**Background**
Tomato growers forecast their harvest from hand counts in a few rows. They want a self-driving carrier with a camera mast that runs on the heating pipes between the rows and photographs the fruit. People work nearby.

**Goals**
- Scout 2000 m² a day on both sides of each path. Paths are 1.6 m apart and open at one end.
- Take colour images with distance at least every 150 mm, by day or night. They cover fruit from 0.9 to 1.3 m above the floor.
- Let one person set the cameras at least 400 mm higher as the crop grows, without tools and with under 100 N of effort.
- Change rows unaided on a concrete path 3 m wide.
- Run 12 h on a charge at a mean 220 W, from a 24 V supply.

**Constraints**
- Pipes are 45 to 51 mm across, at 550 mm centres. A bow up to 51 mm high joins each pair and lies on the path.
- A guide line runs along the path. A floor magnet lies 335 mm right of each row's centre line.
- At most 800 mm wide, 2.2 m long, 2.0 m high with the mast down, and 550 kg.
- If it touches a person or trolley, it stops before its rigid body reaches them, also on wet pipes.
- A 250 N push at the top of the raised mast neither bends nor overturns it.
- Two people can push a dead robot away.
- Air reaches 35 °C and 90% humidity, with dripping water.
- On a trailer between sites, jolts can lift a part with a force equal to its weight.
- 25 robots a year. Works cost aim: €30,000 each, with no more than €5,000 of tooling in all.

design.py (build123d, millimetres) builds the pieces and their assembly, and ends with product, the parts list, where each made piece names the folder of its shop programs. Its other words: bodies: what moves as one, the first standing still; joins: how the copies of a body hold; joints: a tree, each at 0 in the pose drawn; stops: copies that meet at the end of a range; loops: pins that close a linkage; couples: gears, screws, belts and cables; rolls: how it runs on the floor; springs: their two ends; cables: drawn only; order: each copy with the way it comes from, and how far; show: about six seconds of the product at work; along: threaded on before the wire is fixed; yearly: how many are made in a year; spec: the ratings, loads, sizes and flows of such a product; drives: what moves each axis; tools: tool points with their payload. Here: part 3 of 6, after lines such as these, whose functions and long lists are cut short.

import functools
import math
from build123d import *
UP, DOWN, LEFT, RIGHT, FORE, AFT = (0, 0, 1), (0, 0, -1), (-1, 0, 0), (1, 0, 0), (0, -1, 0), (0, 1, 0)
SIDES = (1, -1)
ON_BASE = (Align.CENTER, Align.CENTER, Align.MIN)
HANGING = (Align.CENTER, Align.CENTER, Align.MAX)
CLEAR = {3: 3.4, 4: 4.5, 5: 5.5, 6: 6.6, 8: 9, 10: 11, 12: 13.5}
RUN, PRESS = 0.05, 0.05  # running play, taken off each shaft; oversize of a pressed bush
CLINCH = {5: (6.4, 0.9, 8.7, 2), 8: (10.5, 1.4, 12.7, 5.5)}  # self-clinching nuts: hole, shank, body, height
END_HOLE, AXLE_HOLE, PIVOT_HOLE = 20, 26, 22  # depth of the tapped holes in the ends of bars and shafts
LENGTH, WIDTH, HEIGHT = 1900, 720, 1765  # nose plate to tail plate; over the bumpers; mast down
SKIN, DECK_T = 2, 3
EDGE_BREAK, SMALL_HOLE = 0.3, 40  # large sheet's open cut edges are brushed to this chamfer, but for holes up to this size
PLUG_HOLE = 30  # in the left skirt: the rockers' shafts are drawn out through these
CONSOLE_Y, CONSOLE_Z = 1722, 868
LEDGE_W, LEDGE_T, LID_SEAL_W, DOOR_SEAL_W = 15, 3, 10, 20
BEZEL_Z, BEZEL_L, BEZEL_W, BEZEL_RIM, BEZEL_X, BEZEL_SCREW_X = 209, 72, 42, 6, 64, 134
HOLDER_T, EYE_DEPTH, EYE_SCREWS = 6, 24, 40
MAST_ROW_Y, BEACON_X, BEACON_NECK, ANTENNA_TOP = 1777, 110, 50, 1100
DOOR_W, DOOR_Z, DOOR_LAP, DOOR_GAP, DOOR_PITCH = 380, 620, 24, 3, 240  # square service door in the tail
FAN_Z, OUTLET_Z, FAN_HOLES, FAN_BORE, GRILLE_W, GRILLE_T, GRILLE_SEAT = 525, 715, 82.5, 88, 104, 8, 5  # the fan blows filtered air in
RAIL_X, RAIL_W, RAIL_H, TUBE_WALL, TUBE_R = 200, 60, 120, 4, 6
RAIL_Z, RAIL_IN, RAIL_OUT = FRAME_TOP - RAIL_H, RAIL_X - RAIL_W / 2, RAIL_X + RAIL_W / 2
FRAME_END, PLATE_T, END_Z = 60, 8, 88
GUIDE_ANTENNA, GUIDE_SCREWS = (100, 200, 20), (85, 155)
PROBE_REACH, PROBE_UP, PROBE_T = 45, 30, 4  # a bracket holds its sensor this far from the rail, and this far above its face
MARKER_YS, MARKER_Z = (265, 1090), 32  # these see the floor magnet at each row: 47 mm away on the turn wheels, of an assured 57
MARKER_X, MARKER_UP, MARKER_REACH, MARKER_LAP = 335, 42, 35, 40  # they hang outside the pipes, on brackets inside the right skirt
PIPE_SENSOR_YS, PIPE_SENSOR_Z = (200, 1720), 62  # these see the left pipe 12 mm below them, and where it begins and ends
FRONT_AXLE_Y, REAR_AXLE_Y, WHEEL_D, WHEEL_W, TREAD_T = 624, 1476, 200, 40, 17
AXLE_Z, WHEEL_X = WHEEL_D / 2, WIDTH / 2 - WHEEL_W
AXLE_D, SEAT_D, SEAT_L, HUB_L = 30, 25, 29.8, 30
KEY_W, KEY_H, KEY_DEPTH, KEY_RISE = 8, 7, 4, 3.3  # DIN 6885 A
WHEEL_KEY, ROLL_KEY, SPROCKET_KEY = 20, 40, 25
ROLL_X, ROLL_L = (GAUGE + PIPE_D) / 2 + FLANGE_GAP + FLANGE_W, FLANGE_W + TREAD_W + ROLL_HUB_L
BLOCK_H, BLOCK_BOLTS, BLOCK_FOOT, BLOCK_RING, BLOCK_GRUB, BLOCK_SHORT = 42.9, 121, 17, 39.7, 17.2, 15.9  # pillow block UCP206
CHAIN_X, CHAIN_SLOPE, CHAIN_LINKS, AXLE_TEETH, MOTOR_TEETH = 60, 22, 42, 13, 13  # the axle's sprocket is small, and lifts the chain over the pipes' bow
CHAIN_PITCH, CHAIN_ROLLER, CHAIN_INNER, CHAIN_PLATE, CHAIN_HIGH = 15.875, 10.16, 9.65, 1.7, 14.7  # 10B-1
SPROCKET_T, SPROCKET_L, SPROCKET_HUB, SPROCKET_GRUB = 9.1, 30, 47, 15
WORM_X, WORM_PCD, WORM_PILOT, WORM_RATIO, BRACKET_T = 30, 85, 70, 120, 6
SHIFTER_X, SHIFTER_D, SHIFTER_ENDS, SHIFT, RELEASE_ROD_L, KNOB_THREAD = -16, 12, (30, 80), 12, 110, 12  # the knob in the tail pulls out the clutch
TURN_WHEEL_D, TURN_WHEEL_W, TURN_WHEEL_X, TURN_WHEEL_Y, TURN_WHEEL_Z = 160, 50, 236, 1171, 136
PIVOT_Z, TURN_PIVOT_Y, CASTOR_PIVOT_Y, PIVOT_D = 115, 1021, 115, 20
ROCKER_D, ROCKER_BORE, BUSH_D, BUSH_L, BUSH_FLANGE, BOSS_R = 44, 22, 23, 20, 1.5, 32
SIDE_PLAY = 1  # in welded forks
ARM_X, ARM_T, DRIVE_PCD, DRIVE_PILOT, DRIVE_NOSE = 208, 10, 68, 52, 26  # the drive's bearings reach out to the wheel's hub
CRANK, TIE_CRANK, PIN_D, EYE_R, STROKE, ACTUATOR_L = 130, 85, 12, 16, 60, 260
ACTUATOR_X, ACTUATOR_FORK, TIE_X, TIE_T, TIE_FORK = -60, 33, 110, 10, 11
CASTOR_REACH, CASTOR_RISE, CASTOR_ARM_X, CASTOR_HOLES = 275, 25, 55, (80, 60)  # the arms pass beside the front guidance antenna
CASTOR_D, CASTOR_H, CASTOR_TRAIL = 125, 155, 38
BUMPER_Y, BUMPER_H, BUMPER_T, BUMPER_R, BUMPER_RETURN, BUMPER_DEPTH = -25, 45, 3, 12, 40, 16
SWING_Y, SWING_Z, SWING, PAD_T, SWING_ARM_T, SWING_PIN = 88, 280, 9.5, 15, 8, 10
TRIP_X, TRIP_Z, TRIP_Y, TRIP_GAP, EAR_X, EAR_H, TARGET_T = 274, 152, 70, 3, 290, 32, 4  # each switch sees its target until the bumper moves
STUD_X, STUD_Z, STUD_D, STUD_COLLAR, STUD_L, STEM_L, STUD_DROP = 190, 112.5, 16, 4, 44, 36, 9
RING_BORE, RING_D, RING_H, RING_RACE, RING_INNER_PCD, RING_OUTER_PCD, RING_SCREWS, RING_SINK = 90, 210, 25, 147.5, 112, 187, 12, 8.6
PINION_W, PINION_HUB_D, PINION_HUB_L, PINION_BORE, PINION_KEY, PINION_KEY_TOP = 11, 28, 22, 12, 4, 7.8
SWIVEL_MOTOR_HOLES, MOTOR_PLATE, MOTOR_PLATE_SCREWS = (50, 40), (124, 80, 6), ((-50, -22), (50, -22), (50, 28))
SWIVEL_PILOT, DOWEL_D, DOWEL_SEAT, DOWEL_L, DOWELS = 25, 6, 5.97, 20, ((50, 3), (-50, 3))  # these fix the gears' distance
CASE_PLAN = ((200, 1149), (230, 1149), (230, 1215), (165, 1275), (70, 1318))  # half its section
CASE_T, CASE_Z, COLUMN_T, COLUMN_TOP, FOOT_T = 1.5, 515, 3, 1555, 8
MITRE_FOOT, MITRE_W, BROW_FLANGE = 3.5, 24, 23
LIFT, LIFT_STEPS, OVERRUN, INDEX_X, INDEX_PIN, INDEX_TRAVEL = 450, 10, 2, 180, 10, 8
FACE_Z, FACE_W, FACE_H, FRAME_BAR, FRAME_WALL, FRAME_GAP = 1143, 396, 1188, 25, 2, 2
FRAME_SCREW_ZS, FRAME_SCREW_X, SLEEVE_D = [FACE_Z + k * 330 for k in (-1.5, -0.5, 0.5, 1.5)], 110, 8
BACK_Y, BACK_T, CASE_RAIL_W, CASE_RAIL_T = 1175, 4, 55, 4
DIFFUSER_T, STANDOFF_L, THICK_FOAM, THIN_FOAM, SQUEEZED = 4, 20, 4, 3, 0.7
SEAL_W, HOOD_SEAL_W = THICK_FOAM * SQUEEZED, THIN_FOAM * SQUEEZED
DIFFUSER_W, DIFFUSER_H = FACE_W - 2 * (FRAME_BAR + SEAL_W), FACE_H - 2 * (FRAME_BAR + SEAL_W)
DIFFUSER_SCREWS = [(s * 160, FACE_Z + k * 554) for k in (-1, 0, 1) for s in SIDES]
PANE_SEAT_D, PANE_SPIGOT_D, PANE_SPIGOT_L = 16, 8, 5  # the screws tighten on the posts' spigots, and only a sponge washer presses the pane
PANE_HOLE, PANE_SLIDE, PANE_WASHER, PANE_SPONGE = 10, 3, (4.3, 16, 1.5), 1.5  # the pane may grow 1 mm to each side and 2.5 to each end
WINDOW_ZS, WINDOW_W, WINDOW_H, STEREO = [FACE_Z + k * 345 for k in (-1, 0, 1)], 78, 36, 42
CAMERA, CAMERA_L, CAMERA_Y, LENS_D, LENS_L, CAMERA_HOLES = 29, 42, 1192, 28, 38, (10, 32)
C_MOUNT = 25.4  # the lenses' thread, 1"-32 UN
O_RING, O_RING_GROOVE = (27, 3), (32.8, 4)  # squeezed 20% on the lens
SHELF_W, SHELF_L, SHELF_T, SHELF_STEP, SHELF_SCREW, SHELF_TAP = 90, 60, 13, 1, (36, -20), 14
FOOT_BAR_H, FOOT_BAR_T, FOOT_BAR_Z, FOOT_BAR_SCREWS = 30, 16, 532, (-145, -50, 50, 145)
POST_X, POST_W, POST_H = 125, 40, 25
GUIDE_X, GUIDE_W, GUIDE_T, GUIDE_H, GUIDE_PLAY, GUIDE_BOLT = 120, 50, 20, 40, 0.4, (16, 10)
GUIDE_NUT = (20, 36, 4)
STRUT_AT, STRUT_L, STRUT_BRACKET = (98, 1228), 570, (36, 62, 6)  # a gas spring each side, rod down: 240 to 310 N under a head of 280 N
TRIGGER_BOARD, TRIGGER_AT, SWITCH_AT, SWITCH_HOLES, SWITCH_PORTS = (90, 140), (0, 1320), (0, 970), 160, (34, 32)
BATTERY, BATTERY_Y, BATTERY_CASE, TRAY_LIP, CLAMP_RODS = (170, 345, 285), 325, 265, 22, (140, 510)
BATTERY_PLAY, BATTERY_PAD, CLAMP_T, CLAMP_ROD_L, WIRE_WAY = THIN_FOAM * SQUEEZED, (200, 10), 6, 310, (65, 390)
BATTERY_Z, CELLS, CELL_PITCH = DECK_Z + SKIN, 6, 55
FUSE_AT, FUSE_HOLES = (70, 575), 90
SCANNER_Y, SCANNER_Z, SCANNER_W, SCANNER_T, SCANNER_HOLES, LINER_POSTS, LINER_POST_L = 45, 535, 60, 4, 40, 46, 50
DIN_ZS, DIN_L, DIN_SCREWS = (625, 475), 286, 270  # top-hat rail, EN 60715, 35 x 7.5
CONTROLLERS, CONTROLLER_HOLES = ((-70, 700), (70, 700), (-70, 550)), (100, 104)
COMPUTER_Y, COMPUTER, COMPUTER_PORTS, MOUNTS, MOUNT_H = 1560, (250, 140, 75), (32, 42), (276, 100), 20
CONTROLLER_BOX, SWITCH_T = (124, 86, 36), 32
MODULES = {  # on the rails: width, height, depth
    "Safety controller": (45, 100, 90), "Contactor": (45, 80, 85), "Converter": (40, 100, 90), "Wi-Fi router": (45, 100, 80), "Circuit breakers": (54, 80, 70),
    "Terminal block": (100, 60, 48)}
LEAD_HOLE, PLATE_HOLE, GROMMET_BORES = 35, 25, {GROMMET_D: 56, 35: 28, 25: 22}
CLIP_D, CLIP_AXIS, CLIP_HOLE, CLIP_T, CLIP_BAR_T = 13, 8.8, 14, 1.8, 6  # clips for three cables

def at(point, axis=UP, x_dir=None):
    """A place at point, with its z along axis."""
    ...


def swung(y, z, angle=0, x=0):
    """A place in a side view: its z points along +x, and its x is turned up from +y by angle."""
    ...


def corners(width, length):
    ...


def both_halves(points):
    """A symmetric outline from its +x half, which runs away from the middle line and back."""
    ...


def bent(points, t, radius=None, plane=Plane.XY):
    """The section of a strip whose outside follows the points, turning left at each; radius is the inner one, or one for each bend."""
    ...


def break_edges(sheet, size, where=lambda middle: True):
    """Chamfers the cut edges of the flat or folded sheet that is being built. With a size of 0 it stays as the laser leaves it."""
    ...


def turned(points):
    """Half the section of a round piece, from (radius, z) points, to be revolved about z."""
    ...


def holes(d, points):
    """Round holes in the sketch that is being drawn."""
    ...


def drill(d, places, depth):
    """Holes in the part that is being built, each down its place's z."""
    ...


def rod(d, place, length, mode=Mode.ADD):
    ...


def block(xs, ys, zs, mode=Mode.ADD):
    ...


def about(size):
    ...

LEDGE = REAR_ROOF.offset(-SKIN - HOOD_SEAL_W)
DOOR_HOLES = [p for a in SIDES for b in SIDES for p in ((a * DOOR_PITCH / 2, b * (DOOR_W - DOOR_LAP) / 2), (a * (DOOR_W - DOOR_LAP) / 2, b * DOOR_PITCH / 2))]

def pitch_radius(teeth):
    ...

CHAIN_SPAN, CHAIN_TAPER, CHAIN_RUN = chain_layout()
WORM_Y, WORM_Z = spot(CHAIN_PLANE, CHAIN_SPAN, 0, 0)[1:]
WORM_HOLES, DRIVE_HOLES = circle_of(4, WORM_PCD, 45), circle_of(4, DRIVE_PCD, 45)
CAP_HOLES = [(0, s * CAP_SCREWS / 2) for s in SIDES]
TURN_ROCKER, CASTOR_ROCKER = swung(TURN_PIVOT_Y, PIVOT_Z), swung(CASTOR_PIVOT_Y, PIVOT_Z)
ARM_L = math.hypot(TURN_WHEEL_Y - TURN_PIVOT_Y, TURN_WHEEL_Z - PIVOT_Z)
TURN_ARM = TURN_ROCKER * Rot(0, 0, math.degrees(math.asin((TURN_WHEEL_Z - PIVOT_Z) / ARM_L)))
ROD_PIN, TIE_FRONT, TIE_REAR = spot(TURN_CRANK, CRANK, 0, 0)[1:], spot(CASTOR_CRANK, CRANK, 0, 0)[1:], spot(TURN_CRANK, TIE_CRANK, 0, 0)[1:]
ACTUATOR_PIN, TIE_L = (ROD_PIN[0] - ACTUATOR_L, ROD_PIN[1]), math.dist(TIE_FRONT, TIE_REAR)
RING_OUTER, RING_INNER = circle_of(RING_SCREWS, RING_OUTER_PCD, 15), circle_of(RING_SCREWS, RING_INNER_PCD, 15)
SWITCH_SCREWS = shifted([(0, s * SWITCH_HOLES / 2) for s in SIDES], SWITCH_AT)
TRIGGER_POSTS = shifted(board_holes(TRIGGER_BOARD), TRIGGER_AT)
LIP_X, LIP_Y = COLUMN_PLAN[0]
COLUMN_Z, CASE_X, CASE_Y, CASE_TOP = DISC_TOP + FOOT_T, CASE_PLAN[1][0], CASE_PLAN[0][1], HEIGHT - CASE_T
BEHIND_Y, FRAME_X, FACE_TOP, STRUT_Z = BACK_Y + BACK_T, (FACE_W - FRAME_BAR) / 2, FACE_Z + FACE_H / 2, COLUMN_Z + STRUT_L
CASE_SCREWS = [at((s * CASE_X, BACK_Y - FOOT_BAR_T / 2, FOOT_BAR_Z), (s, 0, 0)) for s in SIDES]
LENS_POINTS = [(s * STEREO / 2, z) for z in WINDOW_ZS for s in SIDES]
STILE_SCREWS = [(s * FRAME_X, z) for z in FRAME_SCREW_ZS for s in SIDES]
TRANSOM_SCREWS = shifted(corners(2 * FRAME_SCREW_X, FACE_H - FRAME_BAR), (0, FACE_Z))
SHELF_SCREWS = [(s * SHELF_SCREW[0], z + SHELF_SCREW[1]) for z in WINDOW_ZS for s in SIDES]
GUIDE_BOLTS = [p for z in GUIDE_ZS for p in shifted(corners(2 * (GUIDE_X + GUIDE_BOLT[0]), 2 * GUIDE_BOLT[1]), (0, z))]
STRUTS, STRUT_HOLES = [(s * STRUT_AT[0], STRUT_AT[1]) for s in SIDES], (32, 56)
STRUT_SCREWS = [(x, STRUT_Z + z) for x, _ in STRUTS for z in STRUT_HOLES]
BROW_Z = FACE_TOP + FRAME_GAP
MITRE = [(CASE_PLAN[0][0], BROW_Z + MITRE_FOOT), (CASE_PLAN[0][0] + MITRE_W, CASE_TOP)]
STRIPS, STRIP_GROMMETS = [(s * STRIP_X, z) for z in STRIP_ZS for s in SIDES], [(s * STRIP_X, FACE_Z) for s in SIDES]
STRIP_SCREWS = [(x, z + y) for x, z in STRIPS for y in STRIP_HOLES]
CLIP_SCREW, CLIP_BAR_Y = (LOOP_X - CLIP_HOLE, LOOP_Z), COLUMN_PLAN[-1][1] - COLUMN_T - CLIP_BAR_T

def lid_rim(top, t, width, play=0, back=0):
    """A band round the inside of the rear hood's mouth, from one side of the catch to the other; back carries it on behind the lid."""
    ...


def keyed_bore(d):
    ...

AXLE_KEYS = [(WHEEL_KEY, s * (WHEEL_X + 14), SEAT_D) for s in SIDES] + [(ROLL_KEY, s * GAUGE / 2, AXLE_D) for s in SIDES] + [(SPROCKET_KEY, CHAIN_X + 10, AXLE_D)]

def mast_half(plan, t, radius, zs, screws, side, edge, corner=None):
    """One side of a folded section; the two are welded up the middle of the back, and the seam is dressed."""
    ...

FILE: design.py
def make_case_right(edge=EDGE_BREAK):
    return mast_half(CASE_PLAN, CASE_T, 2, (CASE_Z, CASE_TOP), CASE_SCREWS, 1, edge, MITRE)


def make_case_left(edge=EDGE_BREAK):
    return mast_half(CASE_PLAN, CASE_T, 2, (CASE_Z, CASE_TOP), CASE_SCREWS, -1, edge, MITRE)


def make_case_cap(edge=EDGE_BREAK):
    with BuildPart() as cap:
        with BuildSketch() as outline:
            Polygon(*both_halves(CASE_PLAN[1:]), align=None)
            fillet(outline.vertices(), 2 + CASE_T)
        extrude(amount=CASE_T)
        break_edges(cap, edge)
    return cap.part


def make_case_brow(edge=EDGE_BREAK):  # mitred into the rim; its flange presses a seal on the face frame
    with BuildPart() as brow:
        extrude(bent([(CASE_Y, CASE_TOP), (CASE_Y, BROW_Z), (CASE_Y + BROW_FLANGE, BROW_Z)], CASE_T, plane=Plane.YZ), CASE_X, both=True)
        with BuildSketch(Plane.XZ.offset(-CASE_Y)):
            Polygon(*both_halves([(MITRE[0][0], BROW_Z), *MITRE]), align=None)
        extrude(amount=-BROW_FLANGE, mode=Mode.INTERSECT)
        break_edges(brow, edge)
    return brow.part


def make_case_rail():
    with BuildPart() as rail:
        with BuildSketch():
            Rectangle(CASE_RAIL_W, FACE_H - 10, align=(Align.MAX, Align.CENTER))
            holes(4, [(FRAME_X - CASE_X + CASE_T, z - FACE_Z) for z in FRAME_SCREW_ZS])
        extrude(amount=CASE_RAIL_T / 2, both=True)
    return rail.part


def make_back_plate():  # carries the cameras and cools the flashes
    low = FOOT_BAR_Z - FOOT_BAR_H / 2
    with BuildPart() as plate:
        with BuildSketch():
            with Locations((0, (low + FACE_TOP) / 2)):
                RectangleRounded(FACE_W, FACE_TOP - low, 2)
            holes(LENS_D + 2, LENS_POINTS)
            holes(CLEAR[4], [*STILE_SCREWS, *SHELF_SCREWS, *DIFFUSER_SCREWS])
            with Locations(*GUIDE_BOLTS):  # the guides are set to the welded column
                SlotCenterToCenter(3, CLEAR[5], mode=Mode.SUBTRACT)
            holes(CLEAR[5], [CLIP_SCREW])
            holes(CLEAR[6], [*STRUT_SCREWS, *[(x, FOOT_BAR_Z) for x in FOOT_BAR_SCREWS]])
            holes(17, [(-INDEX_X, FOOT_BAR_Z)])
            holes(PLATE_HOLE, STRIP_GROMMETS)
            holes(4, [*TRANSOM_SCREWS, *SWITCH_SCREWS])
            holes(3, [*STRIP_SCREWS, *TRIGGER_POSTS])
        extrude(amount=-BACK_T)
    return plate.part


def frame_bar(length, screws):
    """A mitred square tube along x; y points out of the frame and z out of the face."""
    with BuildPart() as bar:
        with BuildSketch():
            Trapezoid(length, FRAME_BAR, 45, rotation=180)
        extrude(amount=FRAME_BAR)
        block(about(length), about(FRAME_BAR - 2 * FRAME_WALL), (FRAME_WALL, FRAME_BAR - FRAME_WALL), Mode.SUBTRACT)
        drill(CLEAR[4], [(x, 0, FRAME_BAR) for x in screws], FRAME_WALL)
        drill(SLEEVE_D, [at((x, 0, 0), DOWN) for x in screws], FRAME_WALL)  # a sleeve keeps the screw from crushing the tube
    return bar.part


def make_frame_stile():
    return frame_bar(FACE_H, [z - FACE_Z for z in FRAME_SCREW_ZS])


def make_frame_transom():
    return frame_bar(FACE_W, [s * FRAME_SCREW_X for s in SIDES])


def make_diffuser():
    with BuildPart() as pane:
        with BuildSketch():
            with Locations((0, FACE_Z)):
                RectangleRounded(DIFFUSER_W, DIFFUSER_H, 2)
            with Locations(*[(0, z) for z in WINDOW_ZS]):
                SlotOverall(WINDOW_W + 2 * HOOD_SEAL_W, WINDOW_H + 2 * HOOD_SEAL_W, mode=Mode.SUBTRACT)
            holes(PANE_HOLE, DIFFUSER_SCREWS[2:4])
            with Locations(*DIFFUSER_SCREWS[:2], *DIFFUSER_SCREWS[4:]):
                SlotCenterToCenter(PANE_SLIDE, PANE_HOLE, 90, mode=Mode.SUBTRACT)
        extrude(amount=DIFFUSER_T)
    return pane.part


PANE_POST_L = STANDOFF_L + PANE_SPIGOT_L
PANE_POST_PROFILE = [(PANE_SPIGOT_D / 2 - 0.3, PANE_POST_L), (PANE_SPIGOT_D / 2, PANE_POST_L - 0.3), (PANE_SPIGOT_D / 2, STANDOFF_L), (PANE_SEAT_D / 2 - 0.3, STANDOFF_L),
                     (PANE_SEAT_D / 2, STANDOFF_L - 0.3), (PANE_SEAT_D / 2, 0)]


def make_diffuser_post():  # tapped from both ends
    with BuildPart() as post:
        revolve(turned([(0, PANE_POST_L), *PANE_POST_PROFILE, (0, 0)]), Axis.Z)
        drill(4, [(0, 0, PANE_POST_L)], PANE_POST_L)
    return post.part


def make_lens_hood():
    high = STANDOFF_L + DIFFUSER_T
    with BuildPart() as hood:
        with BuildSketch():
            SlotOverall(WINDOW_W, WINDOW_H)
        extrude(amount=high)
        with BuildSketch():
            with Locations((0, SHELF_SCREW[1])):
                SlotCenterToCenter(2 * SHELF_SCREW[0], 14)
            holes(CLEAR[4], [(s * SHELF_SCREW[0], SHELF_SCREW[1]) for s in SIDES])
        extrude(amount=3)
        with BuildSketch(Plane.XY.offset(high)):
            SlotOverall(WINDOW_W - 3.4, WINDOW_H - 3.4)
        extrude(amount=-2, mode=Mode.SUBTRACT)
        drill(LENS_D + 1, [(s * STEREO / 2, 0, high) for s in SIDES], high)
        drill(O_RING_GROOVE[0], [at((s * STEREO / 2, 0, 0), DOWN) for s in SIDES], O_RING_GROOVE[1])
    return hood.part


SHELF_HOLES = [(s * STEREO / 2, CAMERA_Y - BEHIND_Y + y) for s in SIDES for y in CAMERA_HOLES]
SHELF_TAPS = [at((s * SHELF_SCREW[0], 0, SHELF_SCREW[1] + CAMERA / 2), FORE) for s in SIDES]


def make_camera_shelf():  # its two grooves hold a stereo pair parallel
    with BuildPart() as shelf:
        block(about(SHELF_W), (0, SHELF_L), (SHELF_STEP - SHELF_T, SHELF_STEP))
        for s in SIDES:
            block([s * STEREO / 2 + x for x in about(CAMERA + 0.1)], (0, SHELF_L), (0, SHELF_STEP), Mode.SUBTRACT)
        drill(CLEAR[3], SHELF_HOLES, SHELF_T)
        drill(4, SHELF_TAPS, SHELF_TAP)
    return shelf.part


def make_foot_bar():
    half = CASE_X - CASE_T
    with BuildPart() as bar:
        Box(2 * half, FOOT_BAR_H, FOOT_BAR_T, align=ON_BASE)
        drill(16, [(-INDEX_X, 0, FOOT_BAR_T)], FOOT_BAR_T)
        drill(6, [(x, 0, FOOT_BAR_T) for x in FOOT_BAR_SCREWS], FOOT_BAR_T)
        drill(6, [at((s * half, 0, FOOT_BAR_T / 2), (s, 0, 0)) for s in SIDES], END_HOLE)
        drill(6, [at((s * POST_X, -FOOT_BAR_H / 2, FOOT_BAR_T / 2), FORE) for s in SIDES], END_HOLE)
    return bar.part


def make_head_post():  # the head stands on two of these when it is off the column
    with BuildPart() as post:
        Box(POST_W, FOOT_BAR_T, POST_H, align=HANGING)
        drill(CLEAR[6], [(0, 0, 0)], POST_H)
    return post.part


GUIDE_SLOT = (LIP_X - GUIDE_X - GUIDE_PLAY, LIP_Y - BEHIND_Y - GUIDE_PLAY, COLUMN_T + 2 * GUIDE_PLAY)  # floor, near wall, width


def make_guide_block():
    with BuildPart() as guide:
        block((0, GUIDE_W), about(GUIDE_H), (0, GUIDE_T))
        block((GUIDE_SLOT[0], GUIDE_W), about(GUIDE_H), (GUIDE_SLOT[1], GUIDE_SLOT[1] + GUIDE_SLOT[2]), Mode.SUBTRACT)
        drill(CLEAR[5], [(GUIDE_BOLT[0], s * GUIDE_BOLT[1], GUIDE_T) for s in SIDES], GUIDE_T)
    return guide.part


def make_guide_nut():  # with it a guide is set from the front alone
    with BuildPart() as nut:
        with BuildSketch():
            RectangleRounded(*GUIDE_NUT[:2], 3)
            holes(5, [(0, s * GUIDE_BOLT[1]) for s in SIDES])
        extrude(amount=GUIDE_NUT[2])
    return nut.part


def make_strut_bracket():
    width, reach, t = STRUT_BRACKET
    with BuildPart() as bracket:
        extrude(bent([(0, reach + 8), (0, 0), (reach, 0)], t, 2 * t, Plane.YZ), width / 2, both=True)
        drill(CLEAR[8], [(0, STRUT_AT[1] - BEHIND_Y, t)], t)
        drill(6, [at((0, 0, z), FORE) for z in STRUT_HOLES], t)
    return bracket.part


# ---------------------------------------------------------------- bought parts

CAP_HEAD = {3: 5.5, 4: 7, 5: 8.5, 6: 10, 8: 13, 10: 16, 12: 18}
BUTTON_HEAD = {3: 5.7, 4: 7.6, 5: 9.5, 6: 10.5, 8: 14, 10: 17.5}
KEY_SIZE = {3: 2, 4: 2.5, 5: 3, 6: 4, 8: 5, 10: 6, 12: 8}
LOCK_NUT = {4: (7, 3.2, 5), 5: (8, 4.7, 6.2), 8: (13, 6.8, 9.2), 12: (18, 10.8, 14.4)}


def hexagon(flats, z, height, mode=Mode.ADD):
    with BuildSketch(Plane.XY.offset(z)) as outline:
        RegularPolygon(flats / 2, 6, major_radius=False)
    extrude(outline.sketch, height, mode=mode)


def shank(d, length):
    return [(0, -length), (0.43 * d, -length), (d / 2, 0.07 * d - length), (d / 2, 0)]


@functools.cache
def make_cap_screw(d, length):
    r = CAP_HEAD[d] / 2
    with BuildPart() as screw:
        revolve(turned([*shank(d, length), (r, 0), (r, 0.9 * d), (r - 0.08 * d, d), (0, d)]), Axis.Z)
        hexagon(KEY_SIZE[d] * 1.2, d, -0.55 * d, Mode.SUBTRACT)
    return screw.part


@functools.cache
def make_button_screw(d, length):
    r, high = BUTTON_HEAD[d] / 2, 0.55 * d
    with BuildPart() as screw:
        with BuildSketch(Plane.XZ):
            with BuildLine():
                Polyline((0.42 * r, high), (0, high), *shank(d, length), (r, 0), (r, 0.15 * high))
                ThreePointArc((r, 0.15 * high), (0.76 * r, 0.66 * high), (0.42 * r, high))
            make_face()
        revolve(axis=Axis.Z)
        hexagon(KEY_SIZE[d], high, -0.6 * high, Mode.SUBTRACT)
    return screw.part


@functools.cache
def make_set_screw(d, length):
    with BuildPart() as screw:
        revolve(turned([*shank(d, length), (0, 0)]), Axis.Z)
        hexagon(d / 2, 0, -0.39 * length, Mode.SUBTRACT)
    return screw.part


@functools.cache
def make_lock_nut(d):
    flats, high, over = LOCK_NUT[d]
    with BuildPart() as nut:
        hexagon(flats, 0, high)
        with Locations((0, 0, high)):
            Cone(0.47 * flats, 0.4 * flats, over - high, align=ON_BASE)
        rod(d, (0, 0, 0), over, Mode.SUBTRACT)
    return nut.part


@functools.cache
def make_thin_nut(d, flats, high):
    with BuildPart() as nut:
        hexagon(flats, 0, high)
        rod(d, (0, 0, 0), high, Mode.SUBTRACT)
    return nut.part


@functools.cache
def make_ring(bore, outside, high):
    with BuildPart() as ring:
        rod(outside, (0, 0, 0), high)
        rod(bore, (0, 0, 0), high, Mode.SUBTRACT)
    return ring.part


@functools.cache
def make_clinch_nut(d):
    hole, depth, body, high = CLINCH[d]
    with BuildPart() as nut:
        revolve(turned([(d / 2, -depth), (hole / 2, -depth), (hole / 2, 0), (body / 2, 0), (body / 2, high), (d / 2, high)]), Axis.Z)
    return nut.part


def make_p_clip():
    """Its screw lies on z; the cables run along y."""
    with BuildPart() as clip:
        with BuildSketch(Plane.XZ):
            Polygon((-6, 0), (CLIP_HOLE, 0), (CLIP_HOLE, CLIP_T), (-6, CLIP_T), align=None)
            with Locations((CLIP_HOLE, CLIP_AXIS)):
                Circle(CLIP_AXIS - 0.1)
                Circle(CLIP_D / 2, mode=Mode.SUBTRACT)
        extrude(amount=6, both=True)
        drill(5.3, [(0, 0, CLIP_T)], CLIP_T)
    return clip.part


def make_o_ring():
    with BuildPart() as ring:
        Torus(sum(O_RING) / 2, O_RING[1] / 2)
    return ring.part


def make_e_clip():
    with BuildPart() as clip:
        with BuildSketch():
            Circle(18.5 / 2)
            Circle(4.5, mode=Mode.SUBTRACT)
            Rectangle(10, 7.7, align=(Align.MIN, Align.CENTER), mode=Mode.SUBTRACT)
        extrude(amount=1.1)
    return clip.part


def make_shoulder_screw():
    with BuildPart() as screw:
        revolve(turned([*shank(8, 13), (4.99, 0), (4.99, 10), (8, 10), (8, 17), (0, 17)]), Axis.Z)
        hexagon(5, 17, -4.2, Mode.SUBTRACT)
    return screw.part


@functools.cache
def make_key(length):
    with BuildPart() as key:
        with BuildSketch():
            SlotOverall(length, KEY_W)
        extrude(amount=KEY_H)
    return key.part


@functools.cache
def make_standoff(d, flats, length, stud):
    with BuildPart() as post:
        hexagon(flats, 0, length)
        rod(d, (0, 0, -stud), stud)
        drill(d, [(0, 0, length)], min(length - 2, 10))
    return post.part


def make_threaded_rod(d, length):
    with BuildPart() as bar:
        Cylinder(d / 2, length, align=HANGING)
    return bar.part


def make_dowel():
    r = DOWEL_D / 2
    with BuildPart() as dowel:
        revolve(turned([(0, 0), (r - 0.3, 0), (r, 1.2), (r, DOWEL_L - 1.2), (r - 0.3, DOWEL_L), (0, DOWEL_L)]), Axis.Z)
    return dowel.part


def make_ball_knob():  # DIN 319 C25
    with BuildPart() as knob:
        with Locations((0, 0, 10)):
            Sphere(12.5)
        split(bisect_by=Plane.XY)
        rod(6, (0, 0, 0), KNOB_THREAD, Mode.SUBTRACT)
    return knob.part

def make_flanged_bush():
    with BuildPart() as bush:
        revolve(turned([(PIVOT_D / 2, -BUSH_L), (BUSH_D / 2 - 0.3, -BUSH_L), ((BUSH_D + PRESS) / 2, 0.6 - BUSH_L), ((BUSH_D + PRESS) / 2, 0), (15, 0), (15, BUSH_FLANGE),
                        (PIVOT_D / 2, BUSH_FLANGE)]), Axis.Z)
    return bush.part


@functools.cache
def make_grommet(hole, wall):
    r, lip = hole / 2, (hole - GROMMET_BORES[hole]) / 2
    with BuildPart() as grommet:
        revolve(turned([(r - lip, 2), (r + lip, 2), (r + lip, 0), (r, 0), (r, -wall), (r + lip, -wall), (r + lip, -wall - 2), (r - lip, -wall - 2)]), Axis.Z)
    return grommet.part


def make_skirt_plug():
    r = PLUG_HOLE / 2
    with BuildPart() as plug:
        revolve(turned([(0, 2), (r + 2, 2), (r + 3, 0), (r, 0), (r, -DECK_T), (r + 1.5, -DECK_T), (r - 1, -DECK_T - 3), (r - 2, -DECK_T - 3), (r - 2, 0), (0, 0)]), Axis.Z)
    return plug.part


def make_computer_mount():
    with BuildPart() as mount:
        rod(20, (0, 0, 0), MOUNT_H)
        rod(6, (0, 0, -18), 18)
        drill(6, [(0, 0, MOUNT_H)], 6)
    return mount.part


def make_lid_lock():
    with BuildPart() as lock:
        revolve(turned([*shank(6, 10), (13, 0), (13, 2), (11, 4), (0, 4)]), Axis.Z)
        block(about(12), about(2), (2, 4), Mode.SUBTRACT)
    return lock.part


def make_pillow_block():
    """The axle lies along z; the foot faces +y."""
    with BuildPart() as housing:
        with BuildSketch(Plane.XZ.offset(-BLOCK_H)):
            RectangleRounded(165, 48, 14)
            with Locations(*[(s * BLOCK_BOLTS / 2, 0) for s in SIDES]):
                SlotOverall(21, 17, mode=Mode.SUBTRACT)
        extrude(amount=BLOCK_FOOT)
        with BuildSketch():
            Circle(41)
            Polygon(*both_halves([(41, 0), (46, BLOCK_H - 8)]), align=None)
        extrude(amount=13.5, both=True)
        rod(6, at((0, 0, 0), (*polar(1, -50), 0), UP), 48)  # grease nipple
        Cylinder(BLOCK_RING / 2 + 0.05, 48, mode=Mode.SUBTRACT)
        drill(56, [at((0, 0, s * 24), (0, 0, s)) for s in SIDES], 14.5)
        Cylinder(BLOCK_RING / 2 + 3.05, 10.1, mode=Mode.SUBTRACT)  # the balls' track
    return housing.part


BLOCK_GRUBS = [Rot(0, 0, turn) * at((BLOCK_RING / 2, 0, -BLOCK_GRUB), RIGHT) for turn in (-20, -140)]


def make_block_ring():
    with BuildPart() as ring:
        rod(BLOCK_RING, (0, 0, BLOCK_SHORT - 38.1), 38.1)
        Cylinder(BLOCK_RING / 2 + 3, 10)  # the row of balls
        Cylinder(AXLE_D / 2, 60, mode=Mode.SUBTRACT)
        drill(6, BLOCK_GRUBS, 8)
    return ring.part


def tread(d, width, thick):
    with BuildPart() as tyre:
        rod(d, (0, 0, 0), width)
        fillet(tyre.edges().filter_by(GeomType.CIRCLE), 6)
        rod(d - 2 * thick, (0, 0, 0), width, Mode.SUBTRACT)
    return tyre.part


def wheel_centre(d, width, taps=()):
    r, web = d / 2, HUB_L - 6
    with BuildPart() as centre:
        revolve(turned([(SEAT_D / 2, 1), (SEAT_D / 2 + 1, 0), (26, 0), (28, 10), (r - 12, 10), (r - 8, 0), (r, 0), (r, width), (r - 7, width), (r - 14, web), (30, web),
                        (26, HUB_L), (SEAT_D / 2, HUB_L)]), Axis.Z)
        keyed_bore(SEAT_D)
        if taps:
            drill(5, [(*p, HUB_L) for p in taps], 12)
    return centre.part


def make_floor_tyre():
    return tread(WHEEL_D, WHEEL_W, TREAD_T)


def make_floor_wheel():
    return wheel_centre(WHEEL_D - 2 * TREAD_T, WHEEL_W, CAP_HOLES)


def make_turn_tyre():
    return tread(TURN_WHEEL_D, TURN_WHEEL_W, 14)


def make_turn_wheel():
    return wheel_centre(TURN_WHEEL_D - 28, TURN_WHEEL_W)


def make_sprocket(teeth, bore):
    r, seat, hub = pitch_radius(teeth), 0.52 * CHAIN_ROLLER, SPROCKET_HUB
    with BuildPart() as sprocket:
        with BuildSketch():
            Circle(r + 3.4)
            with PolarLocations(r, teeth):
                Circle(seat, mode=Mode.SUBTRACT)
                Polygon(polar(seat, -115), (6, -8.2), (6, 8.2), polar(seat, 115), align=None, mode=Mode.SUBTRACT)
        extrude(amount=SPROCKET_T / 2, both=True)
        rod(hub, (0, 0, -SPROCKET_T / 2), SPROCKET_L)
        keyed_bore(bore)
        drill(6, [at((hub / 2, 0, SPROCKET_GRUB), RIGHT)], hub / 2)
    return sprocket.part


def make_chain():
    span, slope, run = CHAIN_SPAN, CHAIN_TAPER, CHAIN_RUN
    big, small, wrap = pitch_radius(AXLE_TEETH), pitch_radius(MOTOR_TEETH), MOTOR_TEETH * (0.5 - slope / 180)
    pins = []
    for s in range(CHAIN_LINKS):
        if s < run:
            pins.append(Vector(polar(big, 90 - slope)) + Vector(polar(s * CHAIN_PITCH, -slope)))
        elif s < run + wrap:
            pins.append(Vector(span, 0) + Vector(polar(small, 90 - slope - (s - run) * 360 / MOTOR_TEETH)))
        elif s < 2 * run + wrap:
            pins.append(Vector(span, 0) + Vector(polar(small, slope - 90)) - Vector(polar((s - run - wrap) * CHAIN_PITCH, slope)))
        else:
            pins.append(Vector(polar(big, slope - 90 - (s - 2 * run - wrap) * 360 / AXLE_TEETH)))
    links = [Location((p + q) / 2, (0, 0, math.degrees(math.atan2(q.Y - p.Y, q.X - p.X)))) for p, q in zip(pins, pins[1:] + pins[:1])]
    with BuildPart() as chain:
        with Locations(*pins):
            Cylinder(CHAIN_ROLLER / 2, CHAIN_INNER + 4 * CHAIN_PLATE + 1)
        for k, z in enumerate((CHAIN_INNER / 2, CHAIN_INNER / 2 + CHAIN_PLATE + 0.1)):
            with BuildSketch(Plane.XY.offset(z), Plane.XY.offset(-z - CHAIN_PLATE)):
                with Locations(*links[k::2]):
                    SlotCenterToCenter(CHAIN_PITCH, CHAIN_HIGH)
            extrude(amount=CHAIN_PLATE)
    return chain.part


def keyed_shaft(start, end, key_length, key_z, d=SEAT_D, key_width=KEY_W, key_top=SEAT_D / 2 + KEY_RISE):
    rod(d - 0.02, (0, 0, start), end - start)
    with BuildSketch(Plane.YZ) as key:
        with Locations((0, key_z)):
            SlotOverall(key_length, key_width, 90)
    extrude(key.sketch, key_top - 0.3)


def make_travel_motor():
    """Worm box with helical first stage, motor, brake and encoder; its output face lies on z = 0."""
    with BuildPart() as unit:
        block((-60, 60), (-60, 84), (-92, 0))
        fillet(unit.edges().filter_by(Axis.Z), 14)
        rod(WORM_PILOT, (0, 0, 0), 3)
        for d, start, length in ((80, 55, 45), (90, 100, 150), (84, 250, 48), (58, 298, 30)):
            rod(d, at((-start, 50, -46), LEFT), length)
        block((-230, -170), (-18, 10), (-72, -20))  # terminal box
        drill(SEAT_D + 0.04, [(0, 0, 3)], 60)
        drill(8, [(*p, 0) for p in WORM_HOLES], 14)
        rod(SHIFTER_D + 0.1, at((SHIFTER_ENDS[0], 0, SHIFTER_X - WORM_X), RIGHT), 40, Mode.SUBTRACT)
    return unit.part


def make_clutch_shifter():  # drawn out, it frees the output shaft from the worm wheel and the brake
    with BuildPart() as shifter:
        Cylinder(SHIFTER_D / 2, SHIFTER_ENDS[1] - SHIFTER_ENDS[0], align=HANGING)
        drill(6, [(0, 0, 0)], KNOB_THREAD)
    return shifter.part


def make_travel_shaft():
    with BuildPart() as shaft:
        keyed_shaft(-56.9, 56, SPROCKET_KEY, CHAIN_X - WORM_X + 11)
    return shaft.part


TURN_GLAND = (-44, 0, -156)


def make_turn_motor():
    with BuildPart() as unit:
        revolve(turned([(0, DRIVE_NOSE), (DRIVE_PILOT / 2 - 1, DRIVE_NOSE), (DRIVE_PILOT / 2, DRIVE_NOSE - 1), (DRIVE_PILOT / 2, 0), (41, 0), (41, -62), (38, -64),
                        (38, -138), (35, -140), (35, -172), (0, -172)]), Axis.Z)
        rod(14, at(TURN_GLAND, RIGHT), 20)  # cable gland
        drill(35.06, [(0, 0, DRIVE_NOSE)], DRIVE_NOSE + 40)
        drill(6, [(*p, 0) for p in DRIVE_HOLES], 14)
    return unit.part


def make_turn_shaft():
    seat = TURN_WHEEL_X - ARM_X
    with BuildPart() as shaft:
        rod(35, (0, 0, -39.9), seat + 39.9)
        keyed_shaft(seat, seat + SEAT_L, WHEEL_KEY, seat + 14)
        drill(10, [(0, 0, seat + SEAT_L)], 22)
    return shaft.part


def make_actuator():
    """The rear pin lies along z at the origin; the rod points along x."""
    with BuildPart() as housing:
        with BuildSketch(Plane.YZ.offset(22)):
            with Locations((0, -30)):
                SlotCenterToCenter(60, 60, 90)
        extrude(amount=53)
        Cylinder(16, 32)
        block((0, 24), about(32), about(32))
        rod(50, at((75, 0, 0), RIGHT), ACTUATOR_L - 102)
        rod(56, at((75, 0, -60), RIGHT), 115)
        rod(30.3, at((73, 0, 0), RIGHT), ACTUATOR_L, Mode.SUBTRACT)
        Cylinder(PIN_D / 2 + 0.1, 40, mode=Mode.SUBTRACT)
    return housing.part


def make_actuator_rod():
    with BuildPart() as ram:
        rod(30, at((75, 0, 0), RIGHT), ACTUATOR_L - 60)
        with Locations((ACTUATOR_L, 0, 0)):
            Cylinder(PIN_D / 2 + 0.1, 40, mode=Mode.SUBTRACT)
    return ram.part


def make_castor_plate():
    with BuildPart() as plate:
        with BuildSketch():
            RectangleRounded(100, 85, 7.5)
            holes(CLEAR[8], corners(*CASTOR_HOLES))
        extrude(amount=-3)
        revolve(turned([(0, -3), (23, -3), (29, -8), (6, -8), (6, -17.2), (9, -17.2), (6, -20), (0, -20)]), Axis.Z)
    return plate.part


CASTOR_AXLE = at((-CASTOR_TRAIL, 0, CASTOR_D / 2 - CASTOR_H), AFT)


def make_castor_fork():
    low = CASTOR_D / 2 - CASTOR_H
    with BuildPart() as fork:
        with BuildSketch(Plane.XZ):
            Polygon((30, -14), (-30, -14), (-CASTOR_TRAIL - 13, low), (-CASTOR_TRAIL - 9, low - 12), (-CASTOR_TRAIL + 9, low - 12), (30, -28), align=None)
        extrude(amount=25, both=True)
        block(about(200), about(44), (-200, -17), Mode.SUBTRACT)
        revolve(turned([(0, -14), (32, -14), (29, -8.2), (0, -8.2)]), Axis.Z)
        Cylinder(6.1, 60, mode=Mode.SUBTRACT)
        with Locations(CASTOR_AXLE):
            Cylinder(5, 50)
        for s in SIDES:
            rod(17, CASTOR_AXLE * at((0, 0, s * 25), (0, 0, s)), 6.5)
    return fork.part


def make_castor_wheel():
    with BuildPart() as wheel:
        with Locations(CASTOR_AXLE):
            Cylinder(CASTOR_D / 2, 37)
        fillet(wheel.edges().filter_by(GeomType.CIRCLE), 6)
        drill(84, [CASTOR_AXLE * at((0, 0, s * 18.5), (0, 0, s)) for s in SIDES], 10)
        with Locations(CASTOR_AXLE):
            Cylinder(12, 43.6)
            Cylinder(5.1, 50, mode=Mode.SUBTRACT)
    return wheel.part


def make_slewing_ring_outer():
    r, mid = RING_RACE / 2 + 0.05, RING_H / 2
    with BuildPart() as ring:
        revolve(turned([(r, 0), (RING_D / 2, 0), (RING_D / 2, RING_H), (r, RING_H), (r, mid + 7), (r + 7, mid), (r, mid - 7)]), Axis.Z)
        with Locations(*[(*p, RING_H) for p in RING_OUTER]):
            CounterBoreHole(CLEAR[8] / 2, 7, RING_SINK)
    return ring.part


def make_slewing_ring_inner():
    r, mid = RING_RACE / 2, RING_H / 2
    with BuildPart() as ring:
        revolve(turned([(RING_BORE / 2, 0), (r, 0), (r, mid - 7), (r + 7, mid), (r, mid + 7), (r, RING_H), (RING_BORE / 2 + 1, RING_H), (RING_BORE / 2, RING_H - 1)]),
                Axis.Z)
        drill(8, [(*p, RING_H) for p in RING_INNER], RING_H)
    return ring.part


def make_swivel_motor():
    with BuildPart() as unit:
        block(about(72), (-34, 58), (-58, 0))
        fillet(unit.edges().filter_by(Axis.Z), 8)
        rod(SWIVEL_PILOT - RUN, (0, 0, 0), 4)
        rod(54, at((-30, 30, -30), LEFT), 105)
        rod(44, at((-135, 30, -30), LEFT), 18)  # encoder
        drill(PINION_BORE + 0.04, [(0, 0, 4)], 34)
        drill(5, [(*p, 0) for p in corners(*SWIVEL_MOTOR_HOLES)], 12)
    return unit.part


def make_swivel_shaft():
    with BuildPart() as shaft:
        keyed_shaft(-29.9, 51, 25, 36, PINION_BORE, PINION_KEY, PINION_KEY_TOP)
    return shaft.part


@functools.cache
def make_proximity_sensor(d, length):
    """Its sensing face lies on z = 0, and the barrel runs up z."""
    with BuildPart() as sensor:
        revolve(turned([(0, 0), (d / 2 - 1, 0), (d / 2, 1), (d / 2, length), (4, length), (4, length + 4), (0, length + 4)]), Axis.Z)
    return sensor.part


def make_guidance_antenna():
    with BuildPart() as antenna:
        with BuildSketch():
            with Locations((0, FRAME_END - PLATE_T + GUIDE_ANTENNA[1] / 2)):
                RectangleRounded(*GUIDE_ANTENNA[:2], 12)
        extrude(amount=-GUIDE_ANTENNA[2])
        chamfer(antenna.edges().group_by(Axis.Z)[0], 5)
        with Locations(*[at((0, y, -GUIDE_ANTENNA[2]), DOWN) for y in GUIDE_SCREWS]):
            CounterBoreHole(CLEAR[5] / 2, 5.5, 6)
    return antenna.part


def make_nose_sensor():
    with BuildPart() as sensor:
        with BuildSketch():
            RectangleRounded(BEZEL_L - 2 * BEZEL_RIM - 1, BEZEL_W - 2 * BEZEL_RIM - 1, 2)
        extrude(amount=EYE_DEPTH - 2)
        rod(9, (0, 0, -7), 7)
        drill(3, [at((s * EYE_SCREWS / 2, 0, 0), DOWN) for s in SIDES], 8)
    return sensor.part


def make_scanner():
    with BuildPart() as scanner:
        Box(SCANNER_W, SCANNER_W, 56, align=ON_BASE)
        fillet(scanner.edges().filter_by(Axis.Z), 6)
        with Locations((0, 0, 56)):
            Cone(27, 23, 30, align=ON_BASE)
        rod(14, at((0, 0, 20), AFT), SCANNER_W / 2 + 6)
        drill(4, [at((s * SCANNER_HOLES / 2, 0, 0), DOWN) for s in SIDES], 9)
    return scanner.part


BATTERY_POSTS = [(-45, s * 135) for s in SIDES]


def make_battery():
    with BuildPart() as battery:
        Box(*BATTERY[:2], BATTERY_CASE, align=ON_BASE)
        fillet(battery.edges(), 5)
        for x, y in BATTERY_POSTS:
            rod(24, (x, y, BATTERY_CASE), BATTERY[2] - BATTERY_CASE)
        with Locations((0, 0, BATTERY_CASE)), GridLocations(0, CELL_PITCH, 1, CELLS):  # filler plugs
            Cylinder(15, 12, align=ON_BASE)
    return battery.part


def make_battery_pad():
    with BuildPart() as pad:
        Box(*BATTERY_PAD, THIN_FOAM, align=ON_BASE)
    return pad.part


def make_main_fuse():
    with BuildPart() as holder:
        with BuildSketch():
            RectangleRounded(FUSE_HOLES + 16, 36, 6)
            holes(CLEAR[5], [(s * FUSE_HOLES / 2, 0) for s in SIDES])
        extrude(amount=6)
        Box(FUSE_HOLES - 18, 36, 34, align=ON_BASE)
    return holder.part


def make_computer():
    w, d, h = COMPUTER
    with BuildPart() as computer:
        Box(w, d, h, align=ON_BASE)
        with Locations((0, 0, h)), GridLocations(10, 0, 24, 1):
            Box(6, d, 14, align=HANGING, mode=Mode.SUBTRACT)
        with BuildSketch():
            RectangleRounded(MOUNTS[0] + 22, d, 5)
            holes(CLEAR[6], corners(*MOUNTS))
        extrude(amount=3)
        with Locations((0, -d / 2, COMPUTER_PORTS[1])), GridLocations(COMPUTER_PORTS[0], 0, 7, 1):  # ports
            Box(16, 8, 13, mode=Mode.SUBTRACT)
    return computer.part


def make_motor_controller():
    with BuildPart() as unit:
        with BuildSketch():
            RectangleRounded(CONTROLLER_BOX[0], CONTROLLER_HOLES[1] + 14, 4)
            holes(CLEAR[4], corners(*CONTROLLER_HOLES))
        extrude(amount=4)
        Box(*CONTROLLER_BOX, align=ON_BASE)
        with Locations((0, 12, CONTROLLER_BOX[2])), GridLocations(10, 0, 11, 1):
            Box(5, 62, 10, align=HANGING, mode=Mode.SUBTRACT)
    return unit.part


def make_network_switch():
    with BuildPart() as unit:
        with BuildSketch():
            RectangleRounded(60, SWITCH_HOLES + 16, 4)
            holes(CLEAR[4], [(0, s * SWITCH_HOLES / 2) for s in SIDES])
        extrude(amount=2)
        Box(76, SWITCH_HOLES - 18, SWITCH_T, align=ON_BASE)
        with Locations((0, 0, SWITCH_T)), GridLocations(*SWITCH_PORTS, 2, 4):
            Box(14, 16, 2, align=HANGING, mode=Mode.SUBTRACT)
    return unit.part


def make_din_rail():
    with BuildPart() as rail:
        with BuildSketch(Plane.YZ):
            Polygon(*both_halves([(13.5, 0), (13.5, 6.5), (17.5, 6.5), (17.5, 7.5), (12.5, 7.5), (12.5, 1)]), align=None)
        extrude(amount=DIN_L / 2, both=True)
        drill(CLEAR[4], [(s * DIN_SCREWS / 2, 0, 1) for s in SIDES], 1)
    return rail.part


def make_din_module(name):
    width, high, deep = MODULES[name]
    with BuildPart() as module:
        with BuildSketch(Plane.YZ):
            Polygon(*both_halves([(high / 2, 4), (high / 2, 0.6 * deep), (0.28 * high, 0.6 * deep), (0.28 * high, deep)]), align=None)
            Polygon(*both_halves([(16, 4), (16, 6.5), (17.5, 6.5), (17.5, 7.5)]), align=None, mode=Mode.SUBTRACT)
        extrude(amount=width / 2, both=True)
    return module.part


def panel_barrel(d, length):
    rod(d, (0, 0, -length), length)


def make_stop_body():
    with BuildPart() as body:
        rod(29.5, (0, 0, 0), 11)
        panel_barrel(22, 14)
        panel_barrel(20, 48)
        drill(18.3, [(0, 0, 11)], 6)
    return body.part


def make_stop_head():
    with BuildPart() as head:
        rod(40, (0, 0, 20), 19)
        fillet(head.edges().group_by(Axis.Z)[-1], 9)
        rod(18, (0, 0, 10), 10)
    return head.part


def make_push_button():
    with BuildPart() as button:
        revolve(turned([(0, -46), (10, -46), (10, -14), (11, -14), (11, 0), (14.75, 0), (14.75, 11), (11.5, 11), (11.5, 9), (0, 9)]), Axis.Z)
    return button.part


def make_beacon_base():
    with BuildPart() as base:
        revolve(turned([(0, -14), (11, -14), (11, 0), (30, 0), (32, 14), (0, 14)]), Axis.Z)
        rod(BEACON_NECK, (0, 0, 14), 6)
    return base.part


def make_beacon_lens():
    with BuildPart() as lens:
        rod(64, (0, 0, 14), 82)
        rod(BEACON_NECK, (0, 0, 96), 6)
        rod(BEACON_NECK, (0, 0, 14), 7, Mode.SUBTRACT)
    return lens.part


def make_beacon_cap():
    with BuildPart() as cap:
        rod(66, (0, 0, 96), 12)
        chamfer(cap.edges().group_by(Axis.Z)[-1], 2)
        rod(BEACON_NECK, (0, 0, 96), 7, Mode.SUBTRACT)
    return cap.part


def make_antenna():
    with BuildPart() as antenna:
        rod(23, (0, 0, 0), ANTENNA_TOP - CONSOLE_Z)
        fillet(antenna.edges().group_by(Axis.Z)[-1], 8)
        rod(30, (0, 0, 0), 24)
        panel_barrel(16, 18)
    return antenna.part


def make_main_switch():
    with BuildPart() as switch:
        rod(48, (0, 0, 0), 3)
        block(about(42), about(10), (3, 11))
        panel_barrel(22, 45)
    return switch.part


def make_charge_socket():
    with BuildPart() as socket:
        rod(50, (0, 0, 0), 10)
        chamfer(socket.edges().group_by(Axis.Z)[-1], 2)
        panel_barrel(36, 40)
    return socket.part


def make_fan():
    with BuildPart() as fan:
        with BuildSketch():
            RectangleRounded(92, 92, 5)
            Circle(44, mode=Mode.SUBTRACT)
            holes(4.3, corners(FAN_HOLES, FAN_HOLES))
            Circle(18.5)
        extrude(amount=25)
        with Locations((0, 0, 1.5)), PolarLocations(31, 4, 45):
            Box(28, 4, 3)
        with Locations((0, 0, 14)), PolarLocations(29, 7):
            Box(25, 22, 1.2, rotation=(35, 0, 0))
    return fan.part


def make_fan_guard():
    with BuildPart() as guard:
        with BuildSketch():
            for r in range(44, 0, -7):
                Circle(r + 0.8)
                Circle(r - 0.8, mode=Mode.SUBTRACT)
            for turn in (45, -45):
                Rectangle(FAN_HOLES * math.sqrt(2), 1.6, turn)
            with Locations(*corners(FAN_HOLES, FAN_HOLES)):
                Circle(4.2)
            holes(CLEAR[4], corners(FAN_HOLES, FAN_HOLES))
        extrude(amount=1.6)
    return guard.part


def make_filter_grille():
    with BuildPart() as grille:
        with BuildSketch():
            RectangleRounded(GRILLE_W, GRILLE_W, 6)
        extrude(amount=GRILLE_T)
        rod(FAN_BORE, (0, 0, 0), 3, Mode.SUBTRACT)
        with Locations((0, -4, GRILLE_T)), GridLocations(0, 9, 1, 7):
            Box(66, 4, 14, rotation=(45, 0, 0), mode=Mode.SUBTRACT)
        with Locations(*[(*p, GRILLE_T) for p in corners(FAN_HOLES, FAN_HOLES)]):
            CounterBoreHole(CLEAR[4] / 2, 4.5, GRILLE_T - GRILLE_SEAT)
    return grille.part


def make_door_seal():
    with BuildPart() as seal:
        with BuildSketch():
            for grown, mode in ((DOOR_SEAL_W, Mode.ADD), (-DOOR_SEAL_W, Mode.SUBTRACT)):
                Rectangle(DOOR_W - DOOR_LAP + grown, DOOR_W - DOOR_LAP + grown, mode=mode)
            holes(CLEAR[5], DOOR_HOLES)
        extrude(amount=-THIN_FOAM)
    return seal.part


def make_lid_seal():
    return lid_rim(LEDGE.offset(THIN_FOAM), THIN_FOAM, LID_SEAL_W)


def make_brow_seal():
    with BuildPart() as seal:
        Box(FACE_W, LID_SEAL_W, THIN_FOAM, align=ON_BASE)
    return seal.part


def make_camera():
    """It looks along +z, with its front on z = 0 and its foot toward -y."""
    with BuildPart() as camera:
        Box(CAMERA, CAMERA, CAMERA_L, align=HANGING)
        drill(3, [at((0, -CAMERA / 2, -z), FORE) for z in CAMERA_HOLES], 5)
        drill(C_MOUNT, [(0, 0, 0)], 5)
    return camera.part


def make_lens():
    with BuildPart() as lens:
        revolve(turned([(0, -4), (C_MOUNT / 2, -4), (C_MOUNT / 2, 0), (LENS_D / 2, 0), (LENS_D / 2, LENS_L), (LENS_D / 2 - 2, LENS_L), (7, LENS_L - 4), (0, LENS_L - 2)]),
                Axis.Z)
    return lens.part


def make_face_seal():
    with BuildPart() as seal:
        with BuildSketch():
            Rectangle(DIFFUSER_W + 2 * THICK_FOAM, DIFFUSER_H + 2 * THICK_FOAM)
            Rectangle(DIFFUSER_W, DIFFUSER_H, mode=Mode.SUBTRACT)
        extrude(amount=DIFFUSER_T)
    return seal.part


def make_hood_seal():
    with BuildPart() as seal:
        with BuildSketch():
            for grown, mode in ((2 * HOOD_SEAL_W, Mode.ADD), (2 * (HOOD_SEAL_W - THIN_FOAM), Mode.SUBTRACT)):
                SlotOverall(WINDOW_W + grown, WINDOW_H + grown, mode=mode)
        extrude(amount=DIFFUSER_T)
    return seal.part


def make_plunger_body():
    with BuildPart() as body:
        panel_barrel(16, 26)
        hexagon(19, 0, 8)
        Cylinder(INDEX_PIN / 2 + 0.03, 80, mode=Mode.SUBTRACT)
    return body.part


def make_plunger_pin():
    r, tip = INDEX_PIN / 2 - 0.02, -26 - INDEX_TRAVEL
    with BuildPart() as pin:
        revolve(turned([(0, tip), (r - 1, tip), (r, tip + 1), (r, 8), (11, 8), (12.5, 20), (12.5, 70), (8, 76), (0, 76)]), Axis.Z)
    return pin.part


def make_strut_tube():
    with BuildPart() as tube:
        rod(22, (0, 0, 30), STRUT_L - 30)
        rod(8, (0, 0, STRUT_L), 17)
        drill(10.2, [at((0, 0, 30), DOWN)], STRUT_L - 40)
    return tube.part


def make_strut_rod():
    with BuildPart() as ram:
        rod(10, (0, 0, 0), STRUT_L - 20)
        rod(16, (0, 0, 0), 6)
        panel_barrel(8, FOOT_T)
    return ram.part


# ---------------------------------------------------------------- where each copy stands

def on(place, points, z=0):
    return [place * Pos(x, y, z) for x, y in points]


def under(place, points, z=0):
    return [place * at((x, y, z), DOWN) for x, y in points]


def raised(places, z):
    return [place * Pos(0, 0, z) for place in places]


def outward(places, z, x=0):
    """Two places for each, z to either side of it and facing away."""
    return [place * at((x, 0, s * z), (0, 0, s)) for place in places for s in SIDES]


def flanking(places, gap, t, middle=0):
    """Two plates of thickness t for each place, with a gap between them."""
    return [place * Pos(0, 0, middle + z) for place in places for z in (gap / 2, -gap / 2 - t)]


def each_side(z):
    """Two places for a flat piece that lies about its middle plane: as drawn, and turned over to the left."""
    return [at((0, 0, z), (0, 0, s), (s, 0, 0)) for s in SIDES]


def sensor_nuts(places, front, wall):
    """A nut on each face of the wall that a sensor's barrel passes."""
    return [p for place in places for p in (place * at((0, 0, front), DOWN), place * Pos(0, 0, front + wall))]


HERE = Pos(0, 0, 0)
ENDS, AXLE_YS = [HERE, Pos(0, LENGTH, 0) * Rot(0, 0, 180)], (FRONT_AXLE_Y, REAR_AXLE_Y)
AXLES = [swung(y, AXLE_Z, CHAIN_SLOPE + 90 - CHAIN_TAPER) for y in AXLE_YS]
BLOCKS = [at((s * RAIL_X, y, AXLE_Z), (s, 0, 0), (0, s, 0)) for y in AXLE_YS for s in SIDES]
BLOCK_HOLES = [(s * RAIL_X, y + k * BLOCK_BOLTS / 2) for y in AXLE_YS for s in SIDES for k in SIDES]
FLOOR_WHEELS = outward(AXLES, WHEEL_X)
ROLLS = [wheel * at((0, 0, ROLL_X - WHEEL_X), DOWN) for wheel in FLOOR_WHEELS]
KEYS = [[axle * at((d / 2 - KEY_DEPTH, 0, z), RIGHT, UP) for _, z, d in AXLE_KEYS] for axle in AXLES]
WORM = swung(WORM_Y, WORM_Z, 0, WORM_X)
WORM_SHAFT = WORM * Rot(0, 0, CHAIN_SLOPE + 90 - CHAIN_TAPER - -CHAIN_RUN % 1 * 360 / MOTOR_TEETH)
SPROCKETS = AXLES[1] * Pos(0, 0, CHAIN_X), WORM_SHAFT * Pos(0, 0, CHAIN_X - WORM_X)
ROCKERS, TURN_DRIVES = [TURN_ROCKER, CASTOR_ROCKER], outward([TURN_ARM], ARM_X, ARM_L)
TURN_WHEELS = raised(TURN_DRIVES, TURN_WHEEL_X - ARM_X)
ACTUATOR = swung(*ACTUATOR_PIN, 0, ACTUATOR_X)
TIE_BAR = swung(*TIE_FRONT, math.degrees(math.asin((TIE_REAR[1] - TIE_FRONT[1]) / TIE_L)), TIE_X)
ACTUATOR_PINS = [swung(*p, 0, ACTUATOR_X + ACTUATOR_FORK / 2 + PLATE_T + SIDE_PLAY / 2) for p in (ACTUATOR_PIN, ROD_PIN)]
TIE_PINS = [swung(*p, 0, TIE_X + TIE_FORK / 2 + PLATE_T + SIDE_PLAY / 2) for p in (TIE_REAR, TIE_FRONT)]
SWINGS = [end * swung(SWING_Y, SWING_Z) for end in ENDS]
STUDS = [end * at((s * STUD_X, BUMPER_Y + BUMPER_T, STUD_Z), AFT) for end in ENDS for s in SIDES]
TRIPS = [end * at((s * TRIP_X, TRIP_Y, TRIP_Z), FORE) for end in ENDS for s in SIDES]
MARKER_SENSORS = [Pos(MARKER_X, y, MARKER_Z) for y in MARKER_YS]
PIPE_SENSORS = [Pos(-PROBE_REACH - RAIL_OUT, y, PIPE_SENSOR_Z) * Rot(0, 0, 180) for y in PIPE_SENSOR_YS]
SHIFTER = at((SHIFTER_X, WORM_Y + SHIFTER_ENDS[1], WORM_Z), AFT)
